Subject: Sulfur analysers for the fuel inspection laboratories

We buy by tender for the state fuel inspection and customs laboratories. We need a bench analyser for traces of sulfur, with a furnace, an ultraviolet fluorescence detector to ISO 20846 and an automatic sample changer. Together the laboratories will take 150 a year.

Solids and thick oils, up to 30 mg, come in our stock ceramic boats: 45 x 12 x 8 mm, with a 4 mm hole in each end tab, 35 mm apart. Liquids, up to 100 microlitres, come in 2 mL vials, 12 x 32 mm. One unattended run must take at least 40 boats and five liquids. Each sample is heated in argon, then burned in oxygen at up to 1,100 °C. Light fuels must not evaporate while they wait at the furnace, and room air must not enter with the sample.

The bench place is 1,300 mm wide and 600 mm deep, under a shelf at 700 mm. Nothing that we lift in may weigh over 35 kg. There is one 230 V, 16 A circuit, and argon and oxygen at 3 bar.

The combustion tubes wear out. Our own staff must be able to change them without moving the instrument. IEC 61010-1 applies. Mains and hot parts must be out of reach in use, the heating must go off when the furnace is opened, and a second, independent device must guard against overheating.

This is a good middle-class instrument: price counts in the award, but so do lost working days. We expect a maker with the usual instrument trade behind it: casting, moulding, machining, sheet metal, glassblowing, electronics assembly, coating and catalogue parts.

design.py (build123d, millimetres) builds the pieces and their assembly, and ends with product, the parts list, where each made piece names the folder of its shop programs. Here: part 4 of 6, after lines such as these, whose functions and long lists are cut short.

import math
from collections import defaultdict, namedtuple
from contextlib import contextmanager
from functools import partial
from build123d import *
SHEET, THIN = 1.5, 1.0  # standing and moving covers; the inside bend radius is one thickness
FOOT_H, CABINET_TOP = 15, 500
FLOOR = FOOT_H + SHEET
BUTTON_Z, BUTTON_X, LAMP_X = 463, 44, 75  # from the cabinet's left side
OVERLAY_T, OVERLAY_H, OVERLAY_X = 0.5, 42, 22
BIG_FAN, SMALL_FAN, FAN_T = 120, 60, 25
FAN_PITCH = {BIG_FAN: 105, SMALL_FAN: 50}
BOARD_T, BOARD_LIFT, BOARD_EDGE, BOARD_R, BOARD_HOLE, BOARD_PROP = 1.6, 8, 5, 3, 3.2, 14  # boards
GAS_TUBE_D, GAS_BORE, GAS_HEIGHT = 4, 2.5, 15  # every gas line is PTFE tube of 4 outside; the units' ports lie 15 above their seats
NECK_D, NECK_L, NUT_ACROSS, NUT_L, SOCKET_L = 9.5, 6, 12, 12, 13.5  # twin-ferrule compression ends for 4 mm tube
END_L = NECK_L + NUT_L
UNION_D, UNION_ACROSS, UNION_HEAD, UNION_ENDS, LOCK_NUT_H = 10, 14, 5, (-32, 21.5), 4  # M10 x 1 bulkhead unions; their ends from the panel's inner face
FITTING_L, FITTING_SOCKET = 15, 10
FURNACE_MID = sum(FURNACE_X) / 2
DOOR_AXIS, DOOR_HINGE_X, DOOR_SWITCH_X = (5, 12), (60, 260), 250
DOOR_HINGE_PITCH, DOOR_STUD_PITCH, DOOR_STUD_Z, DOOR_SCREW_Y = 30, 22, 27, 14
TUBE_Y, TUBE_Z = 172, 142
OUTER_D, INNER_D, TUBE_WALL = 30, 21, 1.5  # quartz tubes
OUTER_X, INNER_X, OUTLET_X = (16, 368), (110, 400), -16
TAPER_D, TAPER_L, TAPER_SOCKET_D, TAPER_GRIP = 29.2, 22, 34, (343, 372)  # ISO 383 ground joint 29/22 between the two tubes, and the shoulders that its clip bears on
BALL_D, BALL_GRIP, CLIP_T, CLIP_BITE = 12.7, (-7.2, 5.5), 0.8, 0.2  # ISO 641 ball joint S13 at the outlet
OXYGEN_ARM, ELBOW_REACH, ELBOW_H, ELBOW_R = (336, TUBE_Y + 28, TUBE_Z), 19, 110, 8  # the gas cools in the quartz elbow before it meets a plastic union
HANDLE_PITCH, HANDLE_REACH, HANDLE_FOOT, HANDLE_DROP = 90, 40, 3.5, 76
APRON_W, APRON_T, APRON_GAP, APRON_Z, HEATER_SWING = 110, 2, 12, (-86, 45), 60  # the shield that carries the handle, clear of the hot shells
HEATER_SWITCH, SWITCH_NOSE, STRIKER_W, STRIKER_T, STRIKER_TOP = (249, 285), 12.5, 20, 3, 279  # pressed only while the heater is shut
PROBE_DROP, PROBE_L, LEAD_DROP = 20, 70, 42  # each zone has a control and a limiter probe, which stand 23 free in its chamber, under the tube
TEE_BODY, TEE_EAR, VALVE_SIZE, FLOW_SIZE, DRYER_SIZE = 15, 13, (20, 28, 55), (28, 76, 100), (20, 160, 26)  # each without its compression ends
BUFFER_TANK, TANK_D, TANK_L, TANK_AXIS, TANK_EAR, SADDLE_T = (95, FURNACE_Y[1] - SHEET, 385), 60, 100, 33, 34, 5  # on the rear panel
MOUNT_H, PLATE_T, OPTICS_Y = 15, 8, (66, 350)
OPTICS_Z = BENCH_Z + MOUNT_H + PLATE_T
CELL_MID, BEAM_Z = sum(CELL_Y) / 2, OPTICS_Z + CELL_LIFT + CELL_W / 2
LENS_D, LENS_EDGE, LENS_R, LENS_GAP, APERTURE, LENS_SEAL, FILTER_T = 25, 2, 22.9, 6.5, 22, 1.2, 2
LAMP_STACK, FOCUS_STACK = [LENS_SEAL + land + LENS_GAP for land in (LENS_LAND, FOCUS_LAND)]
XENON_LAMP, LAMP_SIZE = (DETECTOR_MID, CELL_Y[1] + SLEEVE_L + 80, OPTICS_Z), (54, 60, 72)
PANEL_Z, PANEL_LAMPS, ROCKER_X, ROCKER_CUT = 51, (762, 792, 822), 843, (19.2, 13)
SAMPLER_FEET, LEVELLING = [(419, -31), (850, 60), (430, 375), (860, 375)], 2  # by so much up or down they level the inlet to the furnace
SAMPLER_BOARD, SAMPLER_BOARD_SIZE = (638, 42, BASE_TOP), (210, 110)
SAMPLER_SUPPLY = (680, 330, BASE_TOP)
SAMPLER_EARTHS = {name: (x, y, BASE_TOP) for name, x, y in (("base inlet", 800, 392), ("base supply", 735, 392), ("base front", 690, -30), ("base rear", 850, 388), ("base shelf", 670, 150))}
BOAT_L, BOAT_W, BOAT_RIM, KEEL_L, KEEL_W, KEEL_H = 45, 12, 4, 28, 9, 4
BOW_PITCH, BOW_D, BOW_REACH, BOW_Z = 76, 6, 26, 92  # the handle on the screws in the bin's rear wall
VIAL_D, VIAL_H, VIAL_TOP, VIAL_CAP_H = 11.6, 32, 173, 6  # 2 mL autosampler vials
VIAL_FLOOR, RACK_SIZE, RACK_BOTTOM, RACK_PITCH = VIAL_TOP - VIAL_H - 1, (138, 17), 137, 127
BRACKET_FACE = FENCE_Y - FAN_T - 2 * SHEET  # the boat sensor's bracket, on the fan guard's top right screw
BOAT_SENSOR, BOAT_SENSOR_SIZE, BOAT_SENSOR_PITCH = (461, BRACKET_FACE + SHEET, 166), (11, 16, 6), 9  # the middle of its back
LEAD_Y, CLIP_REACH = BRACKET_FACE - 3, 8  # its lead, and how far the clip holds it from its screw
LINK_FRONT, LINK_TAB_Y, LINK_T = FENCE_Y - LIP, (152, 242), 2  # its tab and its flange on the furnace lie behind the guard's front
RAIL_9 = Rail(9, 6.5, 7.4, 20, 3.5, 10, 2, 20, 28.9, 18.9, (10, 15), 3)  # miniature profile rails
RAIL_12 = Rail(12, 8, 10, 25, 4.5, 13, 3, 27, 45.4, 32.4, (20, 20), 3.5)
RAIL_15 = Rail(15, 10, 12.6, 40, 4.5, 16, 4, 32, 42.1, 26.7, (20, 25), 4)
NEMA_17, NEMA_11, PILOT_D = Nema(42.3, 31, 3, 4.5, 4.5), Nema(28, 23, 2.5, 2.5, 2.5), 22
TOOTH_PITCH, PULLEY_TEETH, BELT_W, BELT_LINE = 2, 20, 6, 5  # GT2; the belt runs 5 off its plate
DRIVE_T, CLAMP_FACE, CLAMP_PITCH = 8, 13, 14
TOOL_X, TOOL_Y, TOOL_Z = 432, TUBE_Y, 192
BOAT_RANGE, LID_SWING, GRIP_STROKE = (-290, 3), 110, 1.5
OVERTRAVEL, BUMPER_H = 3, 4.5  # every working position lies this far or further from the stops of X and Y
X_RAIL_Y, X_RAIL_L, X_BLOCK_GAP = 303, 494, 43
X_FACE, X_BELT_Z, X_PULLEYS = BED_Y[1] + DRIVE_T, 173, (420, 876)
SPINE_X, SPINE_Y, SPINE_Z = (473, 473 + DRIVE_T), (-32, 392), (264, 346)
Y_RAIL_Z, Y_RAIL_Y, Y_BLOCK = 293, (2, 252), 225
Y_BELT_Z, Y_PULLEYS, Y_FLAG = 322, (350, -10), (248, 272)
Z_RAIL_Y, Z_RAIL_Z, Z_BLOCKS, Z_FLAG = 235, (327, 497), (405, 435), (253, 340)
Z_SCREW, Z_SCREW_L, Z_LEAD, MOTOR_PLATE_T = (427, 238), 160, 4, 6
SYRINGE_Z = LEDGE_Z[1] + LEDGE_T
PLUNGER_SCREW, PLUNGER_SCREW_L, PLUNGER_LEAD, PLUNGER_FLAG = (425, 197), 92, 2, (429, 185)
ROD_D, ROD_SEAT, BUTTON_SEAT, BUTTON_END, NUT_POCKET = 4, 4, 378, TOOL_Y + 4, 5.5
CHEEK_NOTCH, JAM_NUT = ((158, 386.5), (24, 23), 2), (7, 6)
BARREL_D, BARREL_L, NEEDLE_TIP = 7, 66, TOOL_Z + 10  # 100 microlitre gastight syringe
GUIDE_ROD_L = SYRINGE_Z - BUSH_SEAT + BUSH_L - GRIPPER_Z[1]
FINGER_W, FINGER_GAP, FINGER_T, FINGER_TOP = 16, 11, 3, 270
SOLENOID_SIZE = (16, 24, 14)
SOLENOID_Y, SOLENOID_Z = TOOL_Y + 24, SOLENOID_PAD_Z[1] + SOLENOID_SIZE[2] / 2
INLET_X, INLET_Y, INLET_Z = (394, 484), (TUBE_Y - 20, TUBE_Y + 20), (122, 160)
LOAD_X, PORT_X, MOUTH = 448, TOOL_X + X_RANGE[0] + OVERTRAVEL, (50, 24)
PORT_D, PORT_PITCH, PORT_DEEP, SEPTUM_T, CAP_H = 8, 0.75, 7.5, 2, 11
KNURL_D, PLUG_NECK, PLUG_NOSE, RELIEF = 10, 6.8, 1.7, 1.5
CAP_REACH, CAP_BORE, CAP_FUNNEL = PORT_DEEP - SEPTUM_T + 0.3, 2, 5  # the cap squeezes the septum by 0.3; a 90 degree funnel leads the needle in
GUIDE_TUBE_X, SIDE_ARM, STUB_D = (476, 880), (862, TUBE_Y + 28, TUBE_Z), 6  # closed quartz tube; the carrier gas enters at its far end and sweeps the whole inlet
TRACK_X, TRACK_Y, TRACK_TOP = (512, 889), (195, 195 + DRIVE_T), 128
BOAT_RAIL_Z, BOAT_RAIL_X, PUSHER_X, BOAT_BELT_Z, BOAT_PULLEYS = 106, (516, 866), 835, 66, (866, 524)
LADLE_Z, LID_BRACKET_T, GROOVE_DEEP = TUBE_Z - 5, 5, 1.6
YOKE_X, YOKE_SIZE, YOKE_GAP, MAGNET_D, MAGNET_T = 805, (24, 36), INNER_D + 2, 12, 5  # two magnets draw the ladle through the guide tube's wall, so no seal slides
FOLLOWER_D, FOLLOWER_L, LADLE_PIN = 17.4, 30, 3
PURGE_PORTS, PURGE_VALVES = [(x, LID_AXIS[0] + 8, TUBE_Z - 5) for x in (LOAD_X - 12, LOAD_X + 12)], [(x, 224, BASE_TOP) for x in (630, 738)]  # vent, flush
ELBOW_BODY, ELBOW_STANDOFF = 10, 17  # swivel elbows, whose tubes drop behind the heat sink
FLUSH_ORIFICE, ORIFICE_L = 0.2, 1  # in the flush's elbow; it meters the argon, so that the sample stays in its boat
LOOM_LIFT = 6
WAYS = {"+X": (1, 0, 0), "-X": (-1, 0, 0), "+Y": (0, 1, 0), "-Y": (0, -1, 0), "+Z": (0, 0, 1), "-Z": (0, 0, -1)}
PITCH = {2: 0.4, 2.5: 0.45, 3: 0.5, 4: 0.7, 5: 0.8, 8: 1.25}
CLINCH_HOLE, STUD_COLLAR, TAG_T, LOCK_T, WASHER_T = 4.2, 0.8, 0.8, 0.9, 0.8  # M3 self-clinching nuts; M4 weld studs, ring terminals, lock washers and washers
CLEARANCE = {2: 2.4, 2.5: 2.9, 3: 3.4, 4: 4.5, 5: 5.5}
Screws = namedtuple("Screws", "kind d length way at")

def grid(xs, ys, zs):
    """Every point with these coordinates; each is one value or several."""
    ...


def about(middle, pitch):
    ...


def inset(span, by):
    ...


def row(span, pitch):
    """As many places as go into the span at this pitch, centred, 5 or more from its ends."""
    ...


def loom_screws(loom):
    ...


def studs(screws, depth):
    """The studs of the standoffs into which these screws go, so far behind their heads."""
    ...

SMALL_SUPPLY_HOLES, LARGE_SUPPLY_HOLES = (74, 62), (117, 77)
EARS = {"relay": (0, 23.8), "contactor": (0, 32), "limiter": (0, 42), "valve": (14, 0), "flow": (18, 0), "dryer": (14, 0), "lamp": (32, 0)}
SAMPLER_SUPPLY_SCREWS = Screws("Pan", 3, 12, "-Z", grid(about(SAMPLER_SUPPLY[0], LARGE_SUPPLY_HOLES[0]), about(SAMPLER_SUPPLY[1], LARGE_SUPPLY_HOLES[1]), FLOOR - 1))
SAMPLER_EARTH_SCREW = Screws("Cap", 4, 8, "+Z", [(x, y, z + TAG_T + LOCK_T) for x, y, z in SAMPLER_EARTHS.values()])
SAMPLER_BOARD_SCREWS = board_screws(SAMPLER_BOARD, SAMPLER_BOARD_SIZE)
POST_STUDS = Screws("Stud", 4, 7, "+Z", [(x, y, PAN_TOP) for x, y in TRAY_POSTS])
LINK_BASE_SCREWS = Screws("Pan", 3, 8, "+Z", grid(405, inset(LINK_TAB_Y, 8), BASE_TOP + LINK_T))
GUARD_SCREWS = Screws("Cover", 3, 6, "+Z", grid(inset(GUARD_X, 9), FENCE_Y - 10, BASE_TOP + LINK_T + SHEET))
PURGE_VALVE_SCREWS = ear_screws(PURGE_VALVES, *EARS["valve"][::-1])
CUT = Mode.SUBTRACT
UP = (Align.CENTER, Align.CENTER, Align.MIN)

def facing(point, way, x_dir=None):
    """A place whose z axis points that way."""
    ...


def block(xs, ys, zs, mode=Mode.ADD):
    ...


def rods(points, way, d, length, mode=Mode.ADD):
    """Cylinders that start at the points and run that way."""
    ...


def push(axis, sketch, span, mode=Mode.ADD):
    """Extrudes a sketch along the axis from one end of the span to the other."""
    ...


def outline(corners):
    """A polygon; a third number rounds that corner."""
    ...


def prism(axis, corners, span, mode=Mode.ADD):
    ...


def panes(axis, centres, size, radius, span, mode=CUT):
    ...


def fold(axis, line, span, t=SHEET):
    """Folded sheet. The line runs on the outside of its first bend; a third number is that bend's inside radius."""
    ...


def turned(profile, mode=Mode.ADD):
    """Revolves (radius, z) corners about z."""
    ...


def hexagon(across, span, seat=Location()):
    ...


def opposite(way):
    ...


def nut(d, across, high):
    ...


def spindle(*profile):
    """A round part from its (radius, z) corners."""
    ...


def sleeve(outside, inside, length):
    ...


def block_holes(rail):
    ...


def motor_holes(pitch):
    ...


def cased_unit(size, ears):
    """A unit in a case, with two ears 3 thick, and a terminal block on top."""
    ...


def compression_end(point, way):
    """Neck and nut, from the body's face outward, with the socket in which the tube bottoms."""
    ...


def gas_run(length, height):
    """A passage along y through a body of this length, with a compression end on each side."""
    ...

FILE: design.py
def make_gas_tee():
    """The run lies along y and the branch on +x."""
    with BuildPart() as tee:
        block(about(0, TEE_BODY), about(0, TEE_BODY), (0, GAS_HEIGHT + TEE_BODY / 2))
        block((-TEE_EAR - 5, 0), about(0, 10), (0, 3))
        compression_end((TEE_BODY / 2, 0, GAS_HEIGHT), "+X")
        gas_run(TEE_BODY, GAS_HEIGHT)
        rods([(0, 0, GAS_HEIGHT)], "+X", GAS_BORE, TEE_BODY / 2 + END_L, CUT)
        rods([(-TEE_EAR, 0, 0)], "+Z", 3.6, 3, CUT)
    return tee.part


def make_buffer_tank():
    with BuildPart() as tank:
        rods([(0, -TANK_L / 2, TANK_AXIS)], "+Y", TANK_D, TANK_L)
        fillet(tank.edges().filter_by(GeomType.CIRCLE), 12)
        panes("Z", [(0, 0)], (2 * TANK_EAR + 10, 20), 2, (0, SADDLE_T), Mode.ADD)
        block(about(0, 30), about(0, 20), (SADDLE_T, 9))
        gas_run(TANK_L, TANK_AXIS)
        rods([(0, 8 - TANK_L / 2, TANK_AXIS)], "+Y", TANK_D - 6, TANK_L - 16, CUT)
        rods(grid(about(0, 2 * TANK_EAR), 0, 0), "+Z", 3, SADDLE_T, CUT)
    return tank.part


def make_gas_union():
    """Its head seats on z = 0, inside the panel; the outer nut is screwed on after the lock nut."""
    outer, inner = UNION_ENDS
    with BuildPart() as union:
        hexagon(UNION_ACROSS, (0, UNION_HEAD))
        rods([(0, 0, 0)], "-Z", UNION_D, -outer - NUT_L / 2)
        compression_end((0, 0, inner - END_L), "+Z")
        rods([(0, 0, outer)], "+Z", GAS_TUBE_D + 0.1, SOCKET_L, CUT)
        rods([(0, 0, outer)], "+Z", GAS_BORE, inner - outer, CUT)
    return union.part


def make_union_nut():
    with BuildPart() as part:
        add(nut(GAS_TUBE_D + 0.1, NUT_ACROSS, NUT_L))
        rods([(0, 0, NUT_L)], "-Z", UNION_D, NUT_L / 2, CUT)
    return part.part


def make_gas_fitting():
    with BuildPart() as part:
        hexagon(8, (0, 4))
        hexagon(10, (6, FITTING_L))
        rods([(0, 0, -4)], "+Z", 5, 4)
        rods([(0, 0, 4)], "+Z", 7.6, 2)
        rods([(0, 0, FITTING_L)], "-Z", GAS_TUBE_D + 0.1, FITTING_SOCKET, CUT)
        rods([(0, 0, FITTING_L)], "-Z", GAS_BORE, FITTING_L + 4, CUT)
    return part.part


def make_gas_elbow():
    """Its stud seats on z = 0; the tube leaves along y."""
    corner, mouth = (0, 0, ELBOW_STANDOFF), (0, ELBOW_BODY / 2 + FITTING_L, ELBOW_STANDOFF)
    with BuildPart() as part:
        hexagon(8, (0, 4))
        rods([(0, 0, -4)], "+Z", 5, 4)
        rods([(0, 0, 4)], "+Z", 7.6, ELBOW_STANDOFF - 4)
        block(about(0, ELBOW_BODY), about(0, ELBOW_BODY), about(ELBOW_STANDOFF, ELBOW_BODY))
        rods([corner], "+Y", 7.6, mouth[1])
        hexagon(10, (0, 9), facing(mouth, "-Y", "+Z") * Rot(0, 0, 30))
        rods([mouth], "-Y", GAS_TUBE_D + 0.1, FITTING_SOCKET, CUT)
        rods([mouth], "-Y", GAS_BORE, mouth[1] + GAS_BORE / 2, CUT)
        rods([corner], "-Z", GAS_BORE - 0.5, ELBOW_STANDOFF + 4, CUT)
    return part.part


def make_flush_elbow():
    """A gas elbow with an orifice behind the tube's socket."""
    with BuildPart() as part:
        add(make_gas_elbow())
        for d, mode in ((GAS_TUBE_D, Mode.ADD), (FLUSH_ORIFICE, CUT)):
            rods([(0, ELBOW_BODY / 2, ELBOW_STANDOFF)], "+Y", d, ORIFICE_L, mode)
    return part.part


def make_hose_nipple():
    """Its hexagon seats on z = 0, outside the wall. The large barb takes the supply's hose, and the small one the bore of the tube inside."""
    inner = [(1.25, -7), (0.8, -7), (0.8, -15), (1.15, -15), (1.5, -12), (1.3, -12), (1.3, -8)]
    return fitting(8, 3, *inner, (2.5, -8), (2.5, 3), (2.1, 3), (2.1, 10), (2.5, 10), (1.9, 15), (1.25, 15))


def make_xenon_lamp():
    """The lens in its mouth makes the beam parallel for the mirror filter."""
    with BuildPart() as lamp:
        add(cased_unit(LAMP_SIZE, EARS["lamp"]))
        for d, depth in ((APERTURE, LAMP_SIZE[1] - 10), (LENS_D + 0.2, LAMP_STACK)):
            rods([(0, -LAMP_SIZE[1] / 2, BEAM_Z - OPTICS_Z)], "+Y", d, depth, CUT)
    return lamp.part


def supply_holes(pitches):
    return grid(about(0, pitches[0]), about(0, pitches[1]), 0)


def power_supply(length, width, pitches):
    with BuildPart() as supply:
        block(about(0, length), about(0, width), (0, 30))
        block((length / 2 - 15, length / 2), about(0, width), (17, 30), CUT)  # terminals
        panes("Z", [(x - 8, 0) for x in row(about(0, length - 30), 8)], (3, width - 16), 1, (29, 30))
        rods(supply_holes(pitches), "+Z", 3, 3.5, CUT)
    return supply.part


def fan(size):
    """Seats on z = 0."""
    hub = 0.2 * size + 15
    with BuildPart() as part:
        panes("Z", [(0, 0)], (size, size), 4, (0, FAN_T), Mode.ADD)
        rods([(0, 0, 0)], "+Z", size - 4, FAN_T, CUT)
        rods([(0, 0, 0)], "+Z", hub, FAN_T)
        with Locations((0, 0, 1)), PolarLocations(0, 2, 45, 180):
            Box(size, 2.5, 2)
        with Locations((0, 0, 13)), PolarLocations((size + hub) / 4 - 2.5, 7), Locations(Rot(40, 0, 0)):
            Box((size - hub) / 2 - 3, 0.16 * size + 5, 1.2)
        rods(motor_holes(FAN_PITCH[size]), "+Z", 4.3, FAN_T, CUT)
    return part.part


def make_fan_guard():
    reach = FAN_PITCH[SMALL_FAN] / math.sqrt(2)
    with BuildPart() as guard:
        with BuildSketch():
            for r in (27, 22.5, 18, 13.5):
                Circle(r + 0.6)
                Circle(r - 0.6, mode=CUT)
            with PolarLocations((reach + 13) / 2, 4, 45), GridLocations(1, 5, 1, 2):
                Rectangle(reach - 13, 1.2)
            with PolarLocations(reach, 4, 45):
                Circle(3.6)
                Circle(1.9, mode=CUT)
        extrude(amount=SHEET)
    return guard.part


def panel_socket(body, flange_size, flange_t, pitch, depth):
    """A mains inlet or D-sub socket; its flange seats on z = 0."""
    with BuildPart() as socket:
        panes("Z", [(0, 0)], flange_size, 3, (0, flange_t), Mode.ADD)
        panes("Z", [(0, 0)], body, 2, (-depth, 0), Mode.ADD)
        panes("Z", [(0, 0)], (body[0] - 3, 0.55 * body[1]), 1.5, (-depth / 2, flange_t))
        rods(grid(about(0, pitch), 0, 0), "+Z", 3.4, flange_t, CUT)
    return socket.part


def make_rocker_switch():
    with BuildPart() as switch:
        block(about(0, 21), about(0, 15), (0, 2))
        block(about(0, ROCKER_CUT[0] + 0.08), about(0, ROCKER_CUT[1] + 0.08), (-14, 0))
        prism("Y", [(-7.5, 2), (7.5, 2), (7.5, 5), (0, 3), (-7.5, 2.6)], about(0, 10))
    return switch.part


def door_fitting(nose):
    """A magnetic catch or interlock switch that hangs under the partition; its nose meets the door or the striker."""
    with BuildPart() as part:
        block(about(0, 40), (-6, 6), (-3, 0))
        block(about(0, 22), (-9, 9), (-20, 0))
        block(about(0, nose), (-SWITCH_NOSE, 0), (-19.5, -13))
        rods(grid(about(0, 30), 0, 0), "-Z", 3.4, 3, CUT)
    return part.part


def knuckles(middle, width, radius):
    """Along x: the middle knuckle of a hinge, or the two outer ones with the pin."""
    if middle:
        rods([(-width / 4 + 0.1, 0, 0)], "+X", 2 * radius, width / 2 - 0.2)
        rods([(-width, 0, 0)], "+X", 3.1, 2 * width, CUT)
    else:
        rods([(-width / 2, 0, 0), (width / 4, 0, 0)], "+X", 2 * radius, width / 4)
        rods([(-width / 2, 0, 0)], "+X", 3, width)


def make_door_hinge():
    y, z = DOOR_AXIS
    with BuildPart() as leaf:
        block(about(0, 40), (0, 19), (FOOT_H - SHEET - z, FOOT_H - z))
        block(about(0, 20), (-1, 3.3), (0, 4), CUT)
        knuckles(False, 40, 3)
        rods(grid(about(0, DOOR_HINGE_PITCH), DOOR_SCREW_Y - y, 0), "+Z", 3.4, 4, CUT)
    return leaf.part


def make_door_hinge_leaf():
    y = SHEET - DOOR_AXIS[0]
    with BuildPart() as leaf:
        block(about(0, 40), (y, y + SHEET), (4, 22))
        block(about(0, 19.8), (y, y + SHEET), (0, 4))
        knuckles(True, 40, 3)
        rods(grid(about(0, DOOR_STUD_PITCH), y, DOOR_STUD_Z - DOOR_AXIS[1]), "+Y", 6, SHEET, CUT)  # over the studs' collars
    return leaf.part


def friction_leaf(side):
    """The fixed leaf (-1) has a lug on each knuckle, against which the other one stops."""
    with BuildPart() as leaf:
        block(about(0, 40), (-5, -3), (side * 4.5, side * 23))
        for xs in [about(0, 19.8)] if side > 0 else [(-20, -10), (10, 20)]:
            block(xs, (-5, -2), (0, side * 5))
            if side < 0:
                push("X", Rot(0, 0, -HEATER_SWING) * outline([(-3, 0), (0, 0), (0, 9), (-3, 9)]), xs)
        knuckles(side > 0, 40, 3.5)
        rods(grid(about(0, 26), -5, side * 16), "+Y", 3.4, 2, CUT)
    return leaf.part


def make_thermocouple():
    with BuildPart() as probe:
        turned([(0, -PROBE_L), (1.5, -PROBE_L), (1.5, 0), (4, 0), (4, 18), (0, 18)])
        block(about(0, 8), (0, 14), (0, SHEET))
        rods([(0, 10, 0)], "+Z", 3.4, SHEET, CUT)
    return probe.part


def make_boat():
    """Its tabs lie on z = 0, and its keel hangs below."""
    with BuildPart() as boat:
        panes("Z", [(0, 0)], (BOAT_L, BOAT_W), 4, (0, BOAT_RIM), Mode.ADD)
        panes("Z", [(0, 0)], (KEEL_L, KEEL_W), 1, (-KEEL_H, 0), Mode.ADD)
        block(about(0, KEEL_L - 3), about(0, KEEL_W - 2), (1.5 - KEEL_H, BOAT_RIM), CUT)
        rods(grid(about(0, BOAT_L - 10), 0, 0), "+Z", 4, BOAT_RIM, CUT)
    return boat.part


def make_ladle():
    """It slides on a bead under the paddle and on its follower, whose flat lets the gas by. Coned pins find the boat from 1.6 aside."""
    pins, riser, follower = grid(about(LOAD_X, BOAT_L - 10), TUBE_Y, LADLE_Z), LOAD_X + MOUTH[0] / 2 + 1, about(YOKE_X, FOLLOWER_L)
    with BuildPart() as ladle:
        block((LOAD_X - 22, riser + 2), about(TUBE_Y, 8), (LADLE_Z - 1.5, LADLE_Z))
        with Locations((pins[0][0], TUBE_Y, LADLE_Z - 2.3)):
            Sphere(1.6)
        rods(pins, "+Z", LADLE_PIN, KEEL_H + 1)
        with Locations(*[(x, y, z + KEEL_H + 1) for x, y, z in pins]):
            Cone(LADLE_PIN / 2, 0.4, BOAT_RIM - 1, align=UP)
        block((riser, riser + 2), about(TUBE_Y, ROD_D + 1), (LADLE_Z, TUBE_Z + 2.5))
        rods([(riser + 1, TUBE_Y, TUBE_Z)], "+X", ROD_D, follower[0] - riser)
        rods([(follower[0], TUBE_Y, TUBE_Z)], "+X", FOLLOWER_D, FOLLOWER_L)
        block(follower, about(TUBE_Y, FOLLOWER_D), (TUBE_Z + 5.5, TUBE_Z + FOLLOWER_D), CUT)
    return ladle.part


def make_guide_tube():
    (left, right), root = GUIDE_TUBE_X, (SIDE_ARM[0], TUBE_Y, TUBE_Z)
    with BuildPart() as tube:
        for wall, mode in ((0, Mode.ADD), (TUBE_WALL, CUT)):
            rods([(left, TUBE_Y, TUBE_Z)], "+X", INNER_D - 2 * wall, right - left - wall, mode)
            rods([root], "+Y", STUB_D - 2 * wall, SIDE_ARM[1] - TUBE_Y, mode)
    return tube.part


def make_inner_tube():
    """Three pips at its tip centre it in the outer tube; its ground cone is a skirt, open toward the heater."""
    r, rim, shoulder = TAPER_D / 2, OUTER_X[1] - INNER_X[0], TAPER_GRIP[1] - INNER_X[0]
    tip, small = rim - TAPER_L, r - TAPER_L / 20
    with BuildPart() as tube:
        add(sleeve(INNER_D, INNER_D - 2 * TUBE_WALL, INNER_X[1] - INNER_X[0]))
        turned([(small, tip), (r, rim), (r, shoulder), (INNER_D / 2, shoulder), (INNER_D / 2, rim + 2), (r - TUBE_WALL, rim + 2), (small - TUBE_WALL, tip)])
        with Locations((0, 0, 10)), PolarLocations(OUTER_D / 2 - TUBE_WALL - 2.3, 3, 270):
            Sphere(2)
    return tube.part


def make_tube_union():
    """About the quartz stub's end. Its ferrule is drawn 0.05 tight; the O-ring behind it keeps the seal when the PTFE is warm."""
    r, groove, socket = STUB_D / 2 - 0.025, STUB_D / 2 + 1.2, GAS_TUBE_D / 2 + 0.05
    return spindle((r, -9), (5.5, -9), (5.5, 8), (4, 10), (socket, 10), (socket, 2), (GAS_BORE / 2, 2), (GAS_BORE / 2, 0), (r, 0), (r, -3), (groove, -3), (groove, -5), (r, -5))


def make_outlet_elbow():
    """About the middle of its ground cup."""
    with BuildLine(Plane.XZ) as way:
        FilletPolyline((0, 0), (-ELBOW_REACH, 0), (-ELBOW_REACH, ELBOW_H), radius=ELBOW_R)
    with BuildPart() as elbow:
        Sphere(BALL_D / 2 + TUBE_WALL)
        for d, mode in ((STUB_D, Mode.ADD), (STUB_D - 2, CUT)):
            with BuildSketch(Plane.YZ):
                Circle(d / 2)
            sweep(path=way.wire(), mode=mode)
        Sphere(BALL_D / 2, mode=CUT)
        block((-1, BALL_D), about(0, 2 * BALL_D), about(0, 2 * BALL_D), CUT)
    return elbow.part


def fork_clip(grip, tubes, width):
    """A U of spring strip with a fork behind each half of a ground joint, about the tubes' axis. It is pushed on from the front, and is drawn a little into both."""
    (left, right), reach, back = inset(grip, CLIP_BITE - CLIP_T), width / 2, -width / 2 - 4
    with BuildPart() as clip:
        fold("Z", [(left, reach), (left, back, 2), (right, back, 2), (right, reach)], about(0, width), CLIP_T)
        for d, span in zip(tubes, ((left, left + CLIP_T), (right - CLIP_T, right))):
            panes("X", [(reach, 0)], (2 * reach + d + 0.4, d + 0.4), d / 2 + 0.2, span)
    return clip.part


def make_vial_cap():
    r, top = VIAL_D / 2, VIAL_TOP - VIAL_FLOOR
    return spindle((4.5, top - VIAL_CAP_H), (r, top - VIAL_CAP_H), (r, top), (3, top), (3, top - 0.5), (0.5, top - 0.5), (0.5, VIAL_H), (4.5, VIAL_H))


def make_vial():
    r, neck = VIAL_D / 2, VIAL_H - VIAL_CAP_H
    return spindle((0, 0), (r, 0), (r, neck - 3), (4.5, neck), (4.5, VIAL_H), (3, VIAL_H), (3, neck), (r - 1, neck - 3.5), (r - 1, 1), (0, 1))


def make_bin_handle():
    """A bow on z = 0, tapped at both ends."""
    (left, right), top = about(0, BOW_PITCH), BOW_REACH - BOW_D / 2
    with BuildLine(Plane.XZ) as way:
        FilletPolyline((left, 0), (left, top), (right, top), (right, 0), radius=8)
    with BuildPart() as handle:
        with BuildSketch(), Locations((left, 0)):
            Circle(BOW_D / 2)
        sweep(path=way.wire())
        rods(grid((left, right), 0, 0), "+Z", 3, 7, CUT)
    return handle.part


def make_lead_clip():
    """About its screw; the boat sensor's lead passes along y."""
    eye = [(CLIP_REACH, -2, BRACKET_FACE - LEAD_Y)]
    with BuildPart() as clip:
        panes("Z", [(CLIP_REACH / 2 - 1, 0.5)], (CLIP_REACH + 4, 5), 1, (0, SHEET), Mode.ADD)
        rods(eye, "+Y", 4.4, 5)
        rods(eye, "+Y", 2.6, 5, CUT)
        rods([(0, 0, 0)], "+Z", CLEARANCE[2], SHEET, CUT)
    return clip.part


def make_boat_sensor():
    """Its eye, on +y, looks up: the gripper shows it each boat that it brings to the inlet or takes from it."""
    width, height, depth = BOAT_SENSOR_SIZE
    with BuildPart() as sensor:
        panes("Z", [(0, 0)], (width, height), 1, (0, depth), Mode.ADD)
        rods(grid(0, about(0, BOAT_SENSOR_PITCH), 0), "+Z", 2.2, depth, CUT)
        rods(grid(about(0, 5), height / 2, depth / 2), "-Y", 3.5, 0.8, CUT)
    return sensor.part


def make_outer_tube():
    """A ground ball at the outlet; at the other end the oxygen arm and a ground socket."""
    r, bore, (left, right), arm = OUTER_D / 2, OUTER_D / 2 - TUBE_WALL, OUTER_X, [(0, 0, OXYGEN_ARM[0])]
    with BuildPart() as tube:
        turned([(0, right), (TAPER_SOCKET_D / 2, right), (TAPER_SOCKET_D / 2, TAPER_GRIP[0]), (r, TAPER_GRIP[0]), (r, left), (STUB_D / 2, left - 12), (STUB_D / 2, OUTLET_X), (0, OUTLET_X)])
        with Locations((0, 0, OUTLET_X)):
            Sphere(BALL_D / 2)
        rods(arm, "+X", STUB_D, OXYGEN_ARM[1] - TUBE_Y)
        turned([(0, right), (TAPER_D / 2, right), (bore, right - TAPER_L), (bore, left + 1), (2, left - 11), (2, OUTLET_X - BALL_D), (0, OUTLET_X - BALL_D)], CUT)
        rods(arm, "+X", STUB_D - 2 * TUBE_WALL, OXYGEN_ARM[1] - TUBE_Y, CUT)
    return tube.part


def make_syringe():
    """Hangs from its flange."""
    r, tip = BARREL_D / 2, NEEDLE_TIP - SYRINGE_Z
    return spindle((0.75, 2), (5.5, 2), (5.5, 0), (r, 0), (r, -BARREL_L), (0.4, -BARREL_L), (0.4, tip + 2), (0.15, tip), (0.15, 2 - BARREL_L), (0.75, 2 - BARREL_L))


def make_syringe_plunger():
    seat = BUTTON_SEAT - SYRINGE_Z
    return spindle((0, 2 - BARREL_L), (0.72, 2 - BARREL_L), (0.72, seat), (3.5, seat), (3.5, seat + 2), (0, seat + 2))


def make_guide_rod():
    top, r = GUIDE_ROD_L, ROD_D / 2 - 0.015
    return spindle((0, -6), (1.5, -6), (1.5, 0), (r, 0), (r, top), (3, top), (3, top + 3), (0, top + 3))


def make_solenoid():
    """Its base lies on z = 0, and it pushes toward -y."""
    with BuildPart() as frame:
        width, length, height = SOLENOID_SIZE
        block(about(0, width), about(0, length), (0, height))
        rods([(0, -length / 2, height / 2)], "+Y", 4.1, length, CUT)
        rods(grid(0, about(0, 10), 0), "+Z", 2, 3, CUT)
    return frame.part


def make_solenoid_plunger():
    nose = TOOL_Y + FINGER_GAP / 2 + FINGER_T - SOLENOID_Y
    with BuildPart() as plunger:
        end, z = SOLENOID_SIZE[1] / 2, SOLENOID_SIZE[2] / 2
        rods([(0, nose + 2, z)], "+Y", 4, end + 1 - nose)
        with Locations((0, nose + 2, z)):
            Sphere(2)
        rods([(0, end + GRIP_STROKE, z)], "+Y", 6, 1.5)
        rods([(0, -end - 1, z)], "+Y", 6, 1)
    return plunger.part


def make_lock_nut():
    with BuildPart() as part:
        add(nut(5, 8, 4.7))
        turned([(2.5, 4.7), (3.75, 4.7), (3.2, 6.2), (2.5, 6.2)])
    return part.part


def make_coupling():
    with BuildPart() as coupling:
        turned([(3, 0), (8, 0), (8, 18), (3, 18)])
        rods(grid(0, 0, (4, 14)), "+Y", 3, 8, CUT)
    return coupling.part


def lens(thickness):
    with BuildPart() as glass:
        with BuildSketch(Plane.XZ):
            with BuildLine():
                Polyline((0, thickness), (0, 0), (LENS_D / 2, 0), (LENS_D / 2, LENS_EDGE))
                TangentArc((0, thickness), (LENS_D / 2, LENS_EDGE), tangent=(1, 0))
            make_face()
        revolve(axis=Axis.Z)
    return glass.part


def slab(length, width, height, hole=0):
    with BuildPart() as part:
        block(about(0, length), about(0, width), (0, height))
        if hole:
            rods([(0, 0, 0)], "+Z", hole, height, CUT)
    return part.part


def fitting(across, high, *profile):
    """A round part with a hexagon that stands on z = 0."""
    with BuildPart() as part:
        hexagon(across, (0, high))
        rods([(0, 0, 0)], "+Z", 4, high, CUT)
        turned(list(profile))
    return part.part


# ================================================================ list of pieces
PIECES = {}
STEEL, STAINLESS, ALUMINIUM, ACETAL = "steel DC01", "stainless steel 304", "aluminium 6061-T6", "acetal (POM)"
DARK, BLUE_GREY, BRIGHT, ZINC, BLACK = "#2b343b paint", "#6d7c9c paint", "stainless steel", "zinc steel", "black plastic"


def made(material, finish, *names, **more):
    for name in names:
        PIECES[name] = {"folder": name.lower().replace(" ", "_"), "material": material, "finish": finish, **more}


def bought(name, sold_as, material=None, finish=None, grams=None, threads=None, **more):
    entry = {"bought": sold_as, "material": material, "finish": finish, "grams": grams, "threads": threads, **more}
    PIECES[name] = {key: value for key, value in entry.items() if value}


def thread(male, d, starts, way, length, pitch=None):
    return [{"male": male, "d": d, "pitch": pitch or PITCH[d], "from": list(p), "to": list(Vector(p) + Vector(WAYS[way]) * length)} for p in starts]


O = [(0, 0, 0)]
made(STEEL, DARK, "Furnace chassis", "Partition", "Furnace rear", "Hood", "Furnace front", "Furnace strip", "Door", "Detector floor", "Detector rear", "Detector front", "Detector top", "Detector strip",
     "Detector side", "Slot cover", "Outlet cover", "Outlet back", "Joint screen", "Rear hatch", "Fascia", "Post cap", "Plinth", "Shelf cover", "Shelf lid", "Inlet shield", "Fence", "Rib", "Link plate", "Tube guard", "Carriage cover", "Carriage wrap")
made(STEEL, "#3a4246 paint", "Grille")
made(STEEL, "#0f6fd0 paint", "Grip")
made(STEEL, BLUE_GREY, "Beam end left", "Beam end right", "Beam front", "Beam cap", "Beam rear", "Loom shelf", "Arm cover", "Arm nose", "Head cover", "Head side", "Head roof")
made(STEEL, ZINC, "Optics stand", "Optics brace", "Hanger")
made(STAINLESS, BRIGHT, "Heater shell", "Heater stand", "Pan", "Sensor bracket", "Sensor holder", "Cheek", "Keeper", "Lid link", "Lid vane", "Gland plate", "Heater shield", "Front finger", "Rear finger", "Lid", "Striker")
made(STAINLESS, "#a0968a metal", "Tray", "Bin")
made(STAINLESS, BRIGHT, "Inlet block", threads=thread(False, PORT_D, [(PORT_X, TUBE_Y, INLET_Z[1])], "-Z", PORT_DEEP - 1.5, PORT_PITCH))
made("stainless steel 303", BRIGHT, "Lid shaft", "Needle foot")
made("stainless steel 303", BRIGHT, "Tray post", threads=thread(True, 4, [(0, 0, -RELIEF)], "-Z", POST_STUDS.length - RELIEF))
made(ALUMINIUM, "aluminium", "Optical plate", "Base plate", "Upright", "Rail bed", "X drive plate", "Saddle", "Deck", "Arm bracket", "Spine", "Head plate", "Z motor plate", "Slide plate", "Ledge", "Top ledge",
     "Gripper body", "Lid bracket", "Track", "Pusher")
made(ALUMINIUM, "black anodised aluminium", "Cell", "Lens sleeve", "Multiplier housing", "Multiplier cap", "End cap", "Lens spacer", "Filter housing", "Filter lid")
made("aluminium 6063-T6", "aluminium", "Heat sink")
made(ACETAL, "white plastic", "Tray guide", "Slider")
made(ACETAL, BLACK, "Tray cone")
made(ACETAL, BLACK, "Septum cap", threads=thread(True, PORT_D, [(0, 0, -RELIEF)], "-Z", CAP_REACH - RELIEF - PLUG_NOSE, PORT_PITCH))
made("PA12", BLACK, "Belt clamp", "Magnet yoke", "Tube rest")
made("PET", "#41464d plastic", "Furnace overlay", "Detector overlay")
made("PET", "#232c33 plastic", "Fascia overlay")
made("acrylic", BLACK, "Badge")
made("FR4", "green", "Detector board", "Furnace board", "Motion board")
made("stainless steel 304", BRIGHT, "Guide spring", "Finger spring")
made("FR4", "green", "Carriage board", "Head board", "Slide board")
made(ACETAL, BLACK, "Vial rack", "Multiplier spacer", "Door buffer")
made("PA12", BLACK, "Fan duct")
made("foam", "black rubber", "Inlet gasket", "Inlet pad")  # closed-cell EPDM

bought("Nut M4", "ISO4032 M4")
bought("Washer M4", "ISO7089 M4")
bought("Nut M3", "ISO4032 M3")
bought("Lock nut", "ISO7040 M5")
bought("Clinch nut", "CLINCH M3")  # precipitation-hardened in the stainless pieces
bought("Thick washer", "thick washer DIN 7349, 3.2 x 9 x 1", "steel", ZINC, 0.4)
bought("Weld stud", "weld stud M4 x 10", "steel", BRIGHT, 1.1, thread(True, 4, [(0, 0, STUD_COLLAR)], "+Z", 10 - STUD_COLLAR))
bought("Thin nut M5", "ISO4035 M5")
bought("Set screw", "ISO4026 M3x5")  # set with thread locker, as are the screws of the moving links
bought("Earth stud", "STUD M4x12")
bought("Earth tag", "ring terminal M4, 1.5 mm2", "copper", "tin", 0.6)
bought("Hot earth tag", "bare nickel ring terminal M4, 1.5 mm2, 340 C", "nickel", "nickel", 0.6)
bought("Lock washer", "spring lock washer M4, DIN 127 B, 4.1 x 7.6 x 0.9", "spring steel", ZINC, 0.2)
bought("Dowel", "ISO2338 3x8")
bought("Flag pin", "grooved pin 3 x 16", STAINLESS, BRIGHT, 0.9)
bought("Short flag pin", "grooved pin 3 x 10", STAINLESS, BRIGHT, 0.6)
bought("Finger pin", "grooved pin 3 x 28, grooved at one end", STAINLESS, BRIGHT, 1.6)
bought("Lamp", "LED 3", finish="#c9cdc6 plastic")
bought("Cabinet foot", "rubber foot 22 x 15, screw hole M3", "rubber", "black rubber", 5)
bought("Changer foot", "levelling foot 30, rubber, M8 x 12 stud with locking patch", "steel, rubber", "black rubber", 25, thread(True, 8, [(0, 0, LEVELLING)], "-Z", 12))
bought("End stop", "rubber stop 6 x 8, M3 stud", "steel, rubber", "black rubber", 0.7, thread(True, 3, O, "-Z", 5))
bought("Tube bush", "push-in cable bush for a 6 mm hole", "PA6", BLACK, 0.1)
bought("Plate bush", "push-in cable bush for a 6 mm hole, 6 long", "PA6", BLACK, 0.2)
bought("Mains bush", "push-in cable bush for a 10 mm hole", "PA6", BLACK, 0.3)
bought("Loom bush", "push-in cable bush for a 32 mm hole", "PA6", BLACK, 1)
bought("Lead bush", "ceramic lead-through sleeve for a 10 mm hole", "ceramic", "#eee8dc plastic", 2)
bought("Bumper", f"self-adhesive rubber bumper 8 x {BUMPER_H}", "rubber", "black rubber", 0.3)
bought("Rubber mount", "rubber buffer 15 x 15, M4 male and female", "steel, rubber", "black rubber", 7, thread(True, 4, [(0, 0, MOUNT_H)], "+Z", 7) + thread(False, 4, O, "+Z", 6))
bought("Cell spacer", "spacer sleeve 8 x 4.3 x 10", "PA6", "white plastic", 0.4)
bought("Board spacer", f"spacer sleeve 6 x 3.2 x {LOOM_LIFT}", "PA6", "white plastic", 0.15)
bought("Jam nut", "hexagon jam nut M3, 7 across flats, 6 high", STAINLESS, BRIGHT, 1.7, thread(False, 3, O, "+Z", JAM_NUT[1]))
bought("Lead clip", "screw-on clip for a 2.5 lead, M2", "PA6", "white plastic", 0.2)
bought("Bin handle", f"bow handle {BOW_D} x {BOW_REACH}, M3 holes {BOW_PITCH} apart", STAINLESS, BRIGHT, 25, thread(False, 3, grid(about(0, BOW_PITCH), 0, 0), "+Z", 7))
bought("Inlet spacer", "steatite spacer sleeve 6 x 3.2 x 4", "ceramic", "#eee8dc plastic", 0.2)
for size, rail, rating, grams in ((15, RAIL_15, 4.61, 59), (12, RAIL_12, 3.72, 54), (9, RAIL_9, 1.86, 16)):
    bought(f"Rail block {size}", f"profile rail carriage miniature {size}, {rating} kN", "bearing steel", "ground steel", grams, thread(False, 3, block_holes(rail), "-Z", rail.deep))
for name, size, span, grams_a_mm in (("X rail", 15, (0, X_RAIL_L), 1.06), ("Y rail", 12, Y_RAIL_Y, 0.65), ("Z rail", 9, Z_RAIL_Z, 0.38), ("Boat rail", 12, BOAT_RAIL_X, 0.65)):
    bought(name, f"profile rail miniature {size}, {span[1] - span[0]} long", "bearing steel", "ground steel", round(grams_a_mm * (span[1] - span[0])))
NEMA_17_HOLES = thread(False, 3, motor_holes(NEMA_17.pitch), "-Z", NEMA_17.deep)
for name, sold_as, grams in (("X", "hybrid stepper motor 42 x 40 with plug socket, 1.8 degrees, 1.2 A, 0.42 N m", 272), ("Belt", "hybrid stepper motor 42 x 34 with plug socket, 1.8 degrees, 1 A, 0.26 N m", 212)):
    bought(f"{name} motor", sold_as, "laminated steel", "black paint", grams, NEMA_17_HOLES)
    bought(f"{name} motor shaft", sold_as, "stainless steel 303", "ground steel", 6.5)
Z_DRIVE, PLUNGER_DRIVE = f"lead screw stepper motor 17 x 34, Tr8 x {Z_LEAD}, {Z_SCREW_L} long, 0.26 N m", f"lead screw stepper motor 11 x 32, Tr5 x {PLUNGER_LEAD}, {PLUNGER_SCREW_L} long, 0.06 N m"
bought("Z motor", Z_DRIVE, "laminated steel", "black paint", 214, NEMA_17_HOLES)
bought("Z screw", Z_DRIVE, STAINLESS, "rolled steel", 62, thread(True, 8, [(0, 0, 3)], "+Z", Z_SCREW_L - 3, 2))
bought("Z nut", Z_DRIVE, "brass", "brass", 10, thread(False, 8, [(0, 0, 3.5)], "-Z", 14.5, 2))
bought("Plunger motor", PLUNGER_DRIVE, "laminated steel", "black paint", 105, thread(False, 2.5, motor_holes(NEMA_11.pitch), "-Z", NEMA_11.deep))
bought("Plunger screw", PLUNGER_DRIVE, STAINLESS, "rolled steel", 16, thread(True, 5, [(0, 0, 3)], "+Z", PLUNGER_SCREW_L - 3, 2))
bought("Plunger nut", PLUNGER_DRIVE, "PA6", "white plastic", 0.8, thread(False, 5, [(0, 0, 3)], "-Z", 14, 2))
LID_DRIVE = "planetary gearbox stepper motor NEMA 11, 51:1, D shaft 6, 2.2 N m"
bought("Lid motor", LID_DRIVE, "steel", "black paint", 235, thread(False, 3, motor_holes(15.6), "-Z", 6))
bought("Lid motor shaft", LID_DRIVE, "steel", "ground steel", 8.5)
bought("Coupling", "Oldham coupling 6 to 6, 16 x 18, 2.5 N m, set screws", "aluminium 6061", "aluminium", 8, thread(False, 3, grid(0, 3, (4, 14)), "+Y", 5))
bought("Pulley", "timing pulley GT2, 20 teeth, 6 mm belt, bore 5", "aluminium 6061", "aluminium", 6, thread(False, 3, [(0, 2.5, 13)], "+Y", 5.5))
IDLER = "idler pulley GT2, 20 teeth, on two ball bearings, bore 5"
bought("Idler", IDLER, "aluminium 6061", "aluminium", 3)
bought("Idler sleeve", IDLER, "bearing steel", "ground steel", 1.6)
BELTS = {"X belt": abs(X_PULLEYS[1] - X_PULLEYS[0]), "Y belt": abs(Y_PULLEYS[1] - Y_PULLEYS[0]), "Boat belt": abs(BOAT_PULLEYS[1] - BOAT_PULLEYS[0])}
for name, centres in BELTS.items():
    length = 2 * centres + PULLEY_TEETH * TOOTH_PITCH
    bought(name, f"timing belt round-tooth 2 mm, 6 wide, endless, {length} long", "rubber", "black rubber", round(0.007 * length, 1), flexible=True)
bought("Home sensor", "slotted optical switch, 5 mm slot, 5 V", "PC", BLACK, 1.2)
bought("Boat sensor", "reflective optical switch, 5 V, holes 9 apart", "PC", BLACK, 1.5)
bought("Plunger rod", "ground guide rod 4 h6 x 99", "stainless steel 420", "ground steel", 9.7)
bought("Guide rod", f"hardened headed guide rod 4 g6 x {GUIDE_ROD_L}, M3 end", "stainless steel 420", "ground steel", 12.5, thread(True, 3, O, "-Z", 6))
bought("Ball bush", "linear ball bush 4 x 8 x 12, standard, 88 N", "bearing steel", "ground steel", 2)
SYRINGE = "gastight syringe 100 microlitres, 60 scale, fixed needle"
bought("Syringe", SYRINGE, "glass", "clear", 7)
bought("Syringe plunger", SYRINGE, STAINLESS, BRIGHT, 1.6)
SOLENOID = "push solenoid 24 V, 20 W at 10 % duty, frame 24 x 16 x 14, 8 N at stroke 1.5"
bought("Solenoid", SOLENOID, "steel, copper", ZINC, 28, thread(False, 2, grid(0, about(0, 10), 0), "+Z", 3))
bought("Solenoid plunger", SOLENOID, "steel", ZINC, 4)
bought("Boat", "ceramic sample boat 45 x 12 x 8", "ceramic", "#efede6 plastic", 5)
bought("Quartz boat", "quartz sample boat 45 x 12 x 8", "glass", "white", 4)
VIAL = "autosampler vial 2 mL, 12 x 32, with cap and pre-slit septum"
bought("Vial", VIAL, "glass", "clear", 2.3)
bought("Vial cap", VIAL, "PP", BLACK, 0.3)
bought("Ladle", "quartz ladle, rod 4, with a magnet sealed in its follower", "glass", "clear", 45)
bought("Drive magnet", f"MAGNET {MAGNET_D}x{MAGNET_T}")

bought("Guide tube", "quartz guide tube 21 x 404, closed end, side arm 6", "glass", "clear", 83)
bought("Outer tube", "quartz pyrolysis tube 30 x 390, socket 29/22, side arm 6, ball S13", "glass", "clear", 115)
bought("Inner tube", "quartz inner tube 21 x 290, cone 29/22", "glass", "clear", 67)
bought("Outlet elbow", f"quartz elbow 6 x {ELBOW_H}, cup S13", "glass", "clear", 5)
bought("Joint clip", "spring clip for a ground cone joint 29", "stainless spring steel", BRIGHT, 14, flexible=True)
bought("Ball clip", "spring clip for a ground ball joint S13", "stainless spring steel", BRIGHT, 4, flexible=True)
bought("Wool plug", "quartz wool plug 27 x 30", "quartz wool", "white felt", 1.5)
TUBE_UNION = "PTFE compression union with FKM O-ring, glass tube 6 to tube 4, 200 C"
for name in ("Outlet union", "Argon union", "Oxygen union"):
    bought(name, TUBE_UNION, "PTFE", "white plastic", 2.8)
bought("Union seal", TUBE_UNION, "rubber FKM", "black rubber", 0.1)
bought("Septum", "septum disc 7 x 2", "silicone rubber", "red rubber", 0.1)
for name, size in (("Inner tube seal", "21x2"), ("Guide tube seal", "21x2"), ("Lens seal", "22x1.5"), ("Cap seal", "33x2")):
    bought(name, f"ORING {size}", "rubber FKM")
bought("Lid seal", "closed-cell FKM sponge cord 2.3, joined to a ring of 155", "foam", "black rubber", 0.3)
bought("Cooler", "thermoelectric module 40 x 40 x 4, 24 V 20 W", "ceramic", "white", 22)
bought("Thermistor", "thermistor probe 10k, M3", "brass", "brass", 2, thread(True, 3, O, "-Z", 6))
bought("Gas fitting", "compression fitting M5 with captive gasket, 4 mm tube, straight", "stainless steel 316", BRIGHT, 6, thread(True, 5, O, "-Z", 4))
bought("Gas elbow", "swivel compression elbow M5 with captive gasket, 4 mm tube", "stainless steel 316", BRIGHT, 16, thread(True, 5, O, "-Z", 4))
bought("Flush elbow", f"swivel compression elbow M5 with captive gasket and a {FLUSH_ORIFICE} orifice, 4 mm tube", "stainless steel 316", BRIGHT, 16, thread(True, 5, O, "-Z", 4))
bought("Hose nipple", "bulkhead hose union M5, hose 4 mm to tube 4 x 2.5, barbed", "stainless steel 316", BRIGHT, 4, thread(True, 5, O, "-Z", 8))
UNION_THREAD = -UNION_ENDS[0] - NUT_L / 2
bought("Gas union", "twin-ferrule compression bulkhead union for 4 mm tube, M10 x 1, oxygen clean", "stainless steel 316", BRIGHT, 29, thread(True, UNION_D, O, "-Z", UNION_THREAD, 1))
bought("Union lock nut", "bulkhead lock nut M10 x 1", "stainless steel 316", BRIGHT, 3, thread(False, UNION_D, O, "+Z", LOCK_NUT_H, 1))
bought("Union nut", "compression nut M10 x 1 with twin ferrules for 4 mm tube", "stainless steel 316", BRIGHT, 7, thread(False, UNION_D, [(0, 0, NUT_L)], "-Z", NUT_L / 2, 1))
bought("Gas tee", "twin-ferrule compression tee for 4 mm tube, 51 over its run, with mounting ear", "stainless steel 316", BRIGHT, 75)
bought("Cabinet fan", "axial fan 120 x 120 x 25, 24 V 3.8 W, 135 m3/h", "PBT", BLACK, 140)
bought("Cooler fan", "axial fan 60 x 60 x 25, 24 V 2 W", "PBT", BLACK, 60)
bought("Fan guard", "wire fan guard 60", "steel", "chrome", 9)
bought("Small supply", "enclosed power supply 24 V 50 W, 2.2 A, 99 x 82 x 30", "aluminium, board", "aluminium", 230, thread(False, 3, supply_holes(SMALL_SUPPLY_HOLES), "+Z", 3.5))
bought("Large supply", "enclosed power supply 24 V 150 W, 6.5 A, 159 x 97 x 30", "aluminium, board", "aluminium", 480, thread(False, 3, supply_holes(LARGE_SUPPLY_HOLES), "+Z", 3.5))
bought("Mains inlet", "IEC appliance inlet C14, 10 A, with fuse, screwed", "PA6", BLACK, 18)  # T 8 A in the furnace, T 2 A in the others
bought("Serial socket", "D-sub socket 9 pins, panel", "steel, PBT", ZINC, 7)
POWER_BUTTON = "panel push button 22, latching, 250 V 10 A"
bought("Power button", POWER_BUTTON, STAINLESS, "#d9dcde plastic", 28, thread(True, 22, O, "-Z", 14, 1))
bought("Power button cap", POWER_BUTTON, "PC", "#1e9ad6 plastic", 1.5)
bought("Button nut", "panel nut M22 x 1", "brass", "nickel", 4, thread(False, 22, O, "+Z", 3, 1))
bought("Rocker switch", "rectangular rocker switch 21 x 15, 250 V 6 A", "PA6", BLACK, 4)
DOOR_HINGE, FRICTION_HINGE = [f"torque hinge 40, 1.6 N m, stops at {angle} degrees" for angle in (85, HEATER_SWING)]  # the open door weighs 2.3 N m on its two, the upper heater 1.3
bought("Door hinge", DOOR_HINGE, "steel", ZINC, 13)
bought("Door hinge leaf", DOOR_HINGE, "steel", ZINC, 12)
bought("Heater hinge", FRICTION_HINGE, STAINLESS, BRIGHT, 19)
bought("Heater hinge leaf", FRICTION_HINGE, STAINLESS, BRIGHT, 17)
bought("Door catch", "magnetic catch 40 x 20, 15 N", "ferrite, PA6", BLACK, 22)
bought("Door switch", "door interlock switch 250 V 3 A", "PA6", BLACK, 12)
bought("Heater switch", "interlock switch 250 V 3 A, normally open, 125 C", "PPS", BLACK, 12)
bought("Heater half", "ceramic fibre half heater, two zones of 115 V 350 W, rated 1200 C", "ceramic fibre", "#eee8dc plastic", 620)
bought("Tube collar", "ceramic fibre blanket strip 18 x 3, 1260 C", "ceramic fibre", "white felt", 0.4)
bought("Heater handle", f"heat-resistant phenolic bow handle, {HANDLE_REACH} high, holes {HANDLE_PITCH} apart", "bakelite", BLACK, 20)
bought("Thermocouple", f"sheathed thermocouple type K, 3 x {PROBE_L}, Inconel 600 sheath, flanged", "Inconel 600", BRIGHT, 10)
bought("Relay", "zero-crossing solid state relay 240 V 10 A, input 24 V", "PBT, aluminium", BLACK, 90)
bought("Contactor", "contactor 2 poles 230 V 16 A, coil 24 V", "PA6, copper", "grey plastic", 190)
bought("Limiter", "two-channel safety temperature limiter, type K, 1150 C, with thermal cut-out, 24 V", "PC, board", "grey plastic", 160)
bought("Gas valve", "solenoid valve 2/2 with check valve, normally closed, oxygen clean, 24 V 2 W, 6 bar, compression ends for 4 mm tube", "stainless steel 316", BRIGHT, 130)
bought("Flow controller", "mass flow controller 0 to 1000 mL/min, 24 V 3 W, compression ends for 4 mm tube", "stainless steel 316", "aluminium", 550)
bought("Buffer tank", "gas buffer cylinder 0.2 L, 10 bar, with its saddle, compression ends for 4 mm tube", "stainless steel 316", BRIGHT, 720,
       thread(False, 3, grid(about(0, 2 * TANK_EAR), 0, 0), "+Z", SADDLE_T))
bought("Dryer", "membrane tube dryer with particle filter and purge orifice, 160 long, compression ends for 4 mm tube", "PVDF", "white plastic", 120)
bought("Xenon lamp", "xenon flash lamp module 24 V 5 W, with its supply and a seat for a 25 lens, arc 1.5 long and 39 behind the lens", "aluminium", "aluminium", 330)
bought("Band mirror", "dielectric mirror 24 x 20 x 3 on black glass, 206 to 224 nm at 45 degrees", "glass", "chrome", 3.6)
bought("Lens", "plano-convex lens 25, f 50, fused silica", "glass", "clear", 3.6)
bought("Focus lens", "plano-convex lens 25, f 60, fused silica", "glass", "clear", 3.8)
bought("Band filter", "band-pass filter 25 x 2, 300 to 400 nm", "glass", "#3b2a55 plastic", 2.5)
bought("Photomultiplier", "head-on photomultiplier 28, with high-voltage socket, 24 V 1 W", "glass", BLACK, 110)
bought("Multiplier cushion", "flat rubber ring 29 x 22 x 2", "silicone rubber", "black rubber", 0.7)
bought("Multiplier pad", "black closed-cell foam washer 38 x 3.5 x 3", "foam", "black rubber", 0.5)
bought("Reference diode", "ultraviolet photodiode, TO-5", "steel", "nickel", 2)
bought("Cell heater", "cartridge heater 6 x 50, 24 V 20 W, with thermal fuse", STAINLESS, BRIGHT, 8)


# ================================================================ assembly, step by step
PLACES, BODIES, JOINS, STEPS = defaultdict(list), defaultdict(list, frame=[]), [], [[]]
HOME, EARTHS, SENSORS = Location(), {}, {}
STANDARDS = {"Cap": "ISO4762 M", "Pan": "ISO7045 M", "Cover": "ISO7380 M", "Tapping": "TAPPING "}


def place(piece, places, body="frame"):
    """Gives a piece further copies, and returns their names."""
    names = []
    for spot in places if isinstance(places, list) else [places]:
        PLACES[piece].append(spot)
        names.append(f"{piece}-{len(PLACES[piece])}")
    BODIES[body] += names
    return names


def step(names, way, travel):
    STEPS[-1].append({"put": names, "from": list(WAYS.get(way, way) if isinstance(way, str) else way), "travel": travel})


def put(piece, way, travel, at=HOME, body="frame", join=None):
    names = place(piece, at, body)
    step(names, way, travel)
    if join:
        JOINS.extend([name, *join] for name in names)
    return names


def seats(screws, frame=HOME):
    return [frame * facing(p, screws.way) for p in screws.at]


def way_of(seat):
    return tuple(round(v) for v in Plane(seat).z_dir)


def fasten(*patterns, body="frame", frame=HOME):
    for s in patterns:
        piece = f"{s.kind} screw {'M' * (s.kind != 'Tapping')}{s.d}x{s.length}"
        if s.kind == "Thumb":
            bought(piece, f"knurled thumb screw M3 x {s.length}, head 9", STAINLESS, BRIGHT, round(2.4 + 0.055 * s.length, 1), thread(True, 3, O, "-Z", s.length))
        else:
            bought(piece, f"{STANDARDS[s.kind]}{s.d}x{s.length}", finish="blackened steel" if s.kind == "Cover" else BRIGHT)
        spots = seats(s, frame)
        put(piece, way_of(spots[0]), s.length + 3, spots, body)


def stand_off(screws, length, gap, body="frame"):
    """Standoffs under these screws, whose heads bear so far above them."""
    piece, d = f"Standoff M{screws.d}x{length}", screws.d
    bought(piece, f"hexagon standoff M{d} x {length}, male and female", "brass", "nickel", round(length * d * d / 45 + 0.3, 1),
           thread(True, d, O, "-Z", 6) + thread(False, d, [(0, 0, length)], "-Z", min(length - 1, 10)))
    put(piece, screws.way, 9, seats(studs(screws, length + gap)), body)


@contextmanager
def aside(name, way=None, travel=None, path=None):
    """What is built on the bench first, and comes in as one."""
    STEPS.append([])
    yield
    steps = STEPS.pop()
    STEPS[-1].append({"group": name, "steps": steps})
    if path:
        STEPS[-1].append({"put": ["@" + name], "path": path})
    else:
        step(["@" + name], way, travel)


def put_sheet(piece, way, travel, nuts, at=HOME, body="frame", join=None, frame=HOME):
    """A sheet with its self-clinching nuts. nuts: how far the sheet's far face lies behind the screws' heads, and those screws."""
    with aside(f"{piece.lower()} {len(PLACES[piece]) + 1} with nuts", way, travel):
        name, = put(piece, way, 10, at, body, join)
        for depth, *patterns in nuts:
            for screws in patterns:
                spots = seats(studs(screws, depth)._replace(way=opposite(screws.way)), frame)
                put("Clinch nut", way_of(spots[0]), 3, spots, body, (name, "press"))
    return name


def mount_fans(centres, screws):
    put("Cabinet fan", "-Y", 40, [facing(p, "-Y") for p in centres])
    fasten(screws)
    put("Nut M3", "-Y", 6, seats(studs(screws, SHEET + FAN_T)._replace(way="-Y")))


def mount_board(piece, centre, screws):
    stand_off(screws, BOARD_LIFT, BOARD_T)
    put(piece, "+Z", 60, Pos(centre) * Pos(0, 0, BOARD_LIFT))
    fasten(screws)


def mount_rear(inlet, socket, screws):
    put("Mains inlet", "+Y", 40, facing(inlet, "+Y"))
    put("Serial socket", "+Y", 20, facing(socket, "+Y"))
    fasten(*screws)


def mount_unions(points):
    """Through a rear panel from inside; lock nut and outer nut from outside."""
    spots = [facing(p, "-Y") * Pos(0, 0, SHEET) for p in points]
    put("Gas union", "-Y", 30, spots)
    put("Union lock nut", "+Y", 30, [seat * Pos(0, 0, -SHEET - LOCK_NUT_H) for seat in spots])
    put("Union nut", "+Y", 10, [seat * Pos(0, 0, UNION_ENDS[0]) for seat in spots])


def mount_tube_union(piece, end, way, tube):
    seat = facing(end, way)
    union, seal = place(piece, seat) + place("Union seal", seat * Pos(0, 0, -4))
    step([union, seal], way, 12)
    JOINS.append([union, tube, "press"])  # a union's nut draws its ferrule tight


def mount_clip(piece, at, *halves):
    clip, = put(piece, "-Y", 45, at)
    JOINS.extend([clip, half, "clamp"] for half in halves)


def earth_tags(seats_by_name, body="frame", stud=True, tag="Earth tag"):
    """One ring terminal for each wire, under a lock washer and, on a stud, its nut."""
    for k, (name, seat) in enumerate(seats_by_name.items()):
        EARTHS[name], = put(tag, way_of(seat), 14, seat * Pos(0, 0, k * TAG_T), body)
    top = seat * Pos(0, 0, len(seats_by_name) * TAG_T)
    put("Lock washer", way_of(seat), 14, top, body)
    if stud:
        put("Nut M4", way_of(seat), 14, top * Pos(0, 0, LOCK_T), body)


def mount_earths(earths, z, sheet):
    """The earth points of a frame, on self-clinching studs."""
    for (x, y), tags in earths.items():
        put("Earth stud", "-Z", 14, Pos(x, y, z - SHEET), join=(sheet, "press"))
        earth_tags({name: facing((x, y, z), "+Z", way) for name, way in tags.items()})


def bond(name, seat, sheet, body="frame", tag="Earth tag"):
    """A weld stud, masked from the coat, on a cover that lies beside mains."""
    put("Weld stud", way_of(seat), 5, seat, body, (sheet, "weld"))
    earth_tags({name: seat * Pos(0, 0, STUD_COLLAR)}, body, tag=tag)


def mount_panel(overlay_piece, panel, left, front):
    put(overlay_piece, "-Y", 10, Pos(left + OVERLAY_X, front, BUTTON_Z), join=(panel, "glue"))
    seat = facing((left + BUTTON_X, front, BUTTON_Z), "-Y")
    button = place("Power button", seat) + place("Power button cap", seat)
    step(button, "-Y", 40)
    JOINS.append([*button, "press"])
    put("Button nut", "+Y", 36, seat * Pos(0, 0, -SHEET - 3))
    put("Lamp", "+Y", 10, facing((left + LAMP_X, front + SHEET + 1, BUTTON_Z), "-Y"), join=(panel, "glue"))


def belt_drive(axis, frame, motor, screws, body):
    """Motor, pulley, idler and belt; the frame's z is square to their plate, and its x runs toward the idler."""
    out, idler = Plane(frame).z_dir, frame * Pos(BELTS[f"{axis} belt"], 0, 0)
    flange_seat = frame * Pos(0, 0, -DRIVE_T)
    step(place(motor, flange_seat * Rot(0, 0, {"X": 90, "Y": 180, "Boat": 90}[axis]), body) + place(motor + " shaft", flange_seat, f"{axis} pulley"), tuple(-out), 28)
    fasten(screws, body=body)
    put("Pulley", tuple(out), 20, frame, f"{axis} pulley")
    put("Set screw", tuple(Plane(frame).y_dir), 8, frame * facing((0, 7, 13), "+Y"), f"{axis} pulley")
    step(place("Idler", idler, f"{axis} idler") + place("Idler sleeve", idler, body), tuple(out), 20)
    fasten(Screws("Cover", 5, 25, "+Z", [(0, 0, 10)]), body=body, frame=idler)
    put("Lock nut", tuple(-out), 10, idler * Pos(0, 0, -DRIVE_T) * Rot(180, 0, 0), body)
    STEPS[-1].append({"put": place(f"{axis} belt", frame, body), "in_place": "wound"})


def home_sensor(name, screws, ear, body, way=None):
    SENSORS[name], = put("Home sensor", way or screws.way, 15, facing(screws.at[0], screws.way, ear) * Pos(-9, 0, -2), body)
    fasten(screws, body=body)


def mount_loom_board(piece, loom, body):
    screws = loom_screws(loom)
    put("Board spacer", loom.way, 10, seats(studs(screws, LOOM_LIFT + BOARD_T)), body)
    put(piece, loom.way, 15, facing(loom.seat, loom.way, loom.along) * Pos(0, 0, LOOM_LIFT), body)
    fasten(screws, body=body)


def pin(*patterns):
    """The dowels that keep the ledges in line; their holes are reamed through slide plate and ledge together, once these are screwed up on a setting mandrel."""
    for s in patterns:
        put("Dowel", s.way, s.length + 2, seats(s._replace(way=opposite(s.way))), "slide", ("Slide plate-1", "press"))


X_DRIVE = facing((X_PULLEYS[0], X_FACE, X_BELT_Z), "+Y", "+X")
Y_DRIVE = facing((SPINE_X[0], Y_PULLEYS[0], Y_BELT_Z), "-X", "-Y")
BOAT_DRIVE = facing((BOAT_PULLEYS[0], TRACK_Y[0], BOAT_BELT_Z), "-Y", "-X")
LOWER_HALF = Pos(FURNACE_MID, TUBE_Y, TUBE_Z)
UPPER_HALF = LOWER_HALF * Rot(0, 180, 0)


def on_tube(x, way="+X"):
    return facing((x, TUBE_Y, TUBE_Z), way)


def build_base():
    put("Base plate", "+Z", 10)
    put("Changer foot", "-Z", 10, [facing((x, y, FLOOR), "-Z") for x, y in SAMPLER_FEET])
    put("Large supply", "+Z", 40, Pos(SAMPLER_SUPPLY))
    for name, point in SAMPLER_EARTHS.items():
        earth_tags({name: facing(point, "+Z", "-X")}, stud=False)
    put("Thick washer", "-Z", 5, [Pos(p) for p in SAMPLER_SUPPLY_SCREWS.at])
    fasten(SAMPLER_SUPPLY_SCREWS, SAMPLER_EARTH_SCREW)
    mount_board("Motion board", SAMPLER_BOARD, SAMPLER_BOARD_SCREWS)
    with aside("link", "+Z", 30):
        put_sheet("Link plate", "+Z", 10, [(SHEET + LINK_T, GUARD_SCREWS)])
        put("Joint screen", "+Z", 10, join=("Link plate-1", "weld"))
    fasten(LINK_BASE_SCREWS)
    put("Gas valve", "+Z", 70, [facing(p, "+Z", way) for p, way in zip(PURGE_VALVES, ("+Y", "-Y"))])  # the vent's inlet faces the inlet block, and the flush's the nipple
    fasten(PURGE_VALVE_SCREWS)
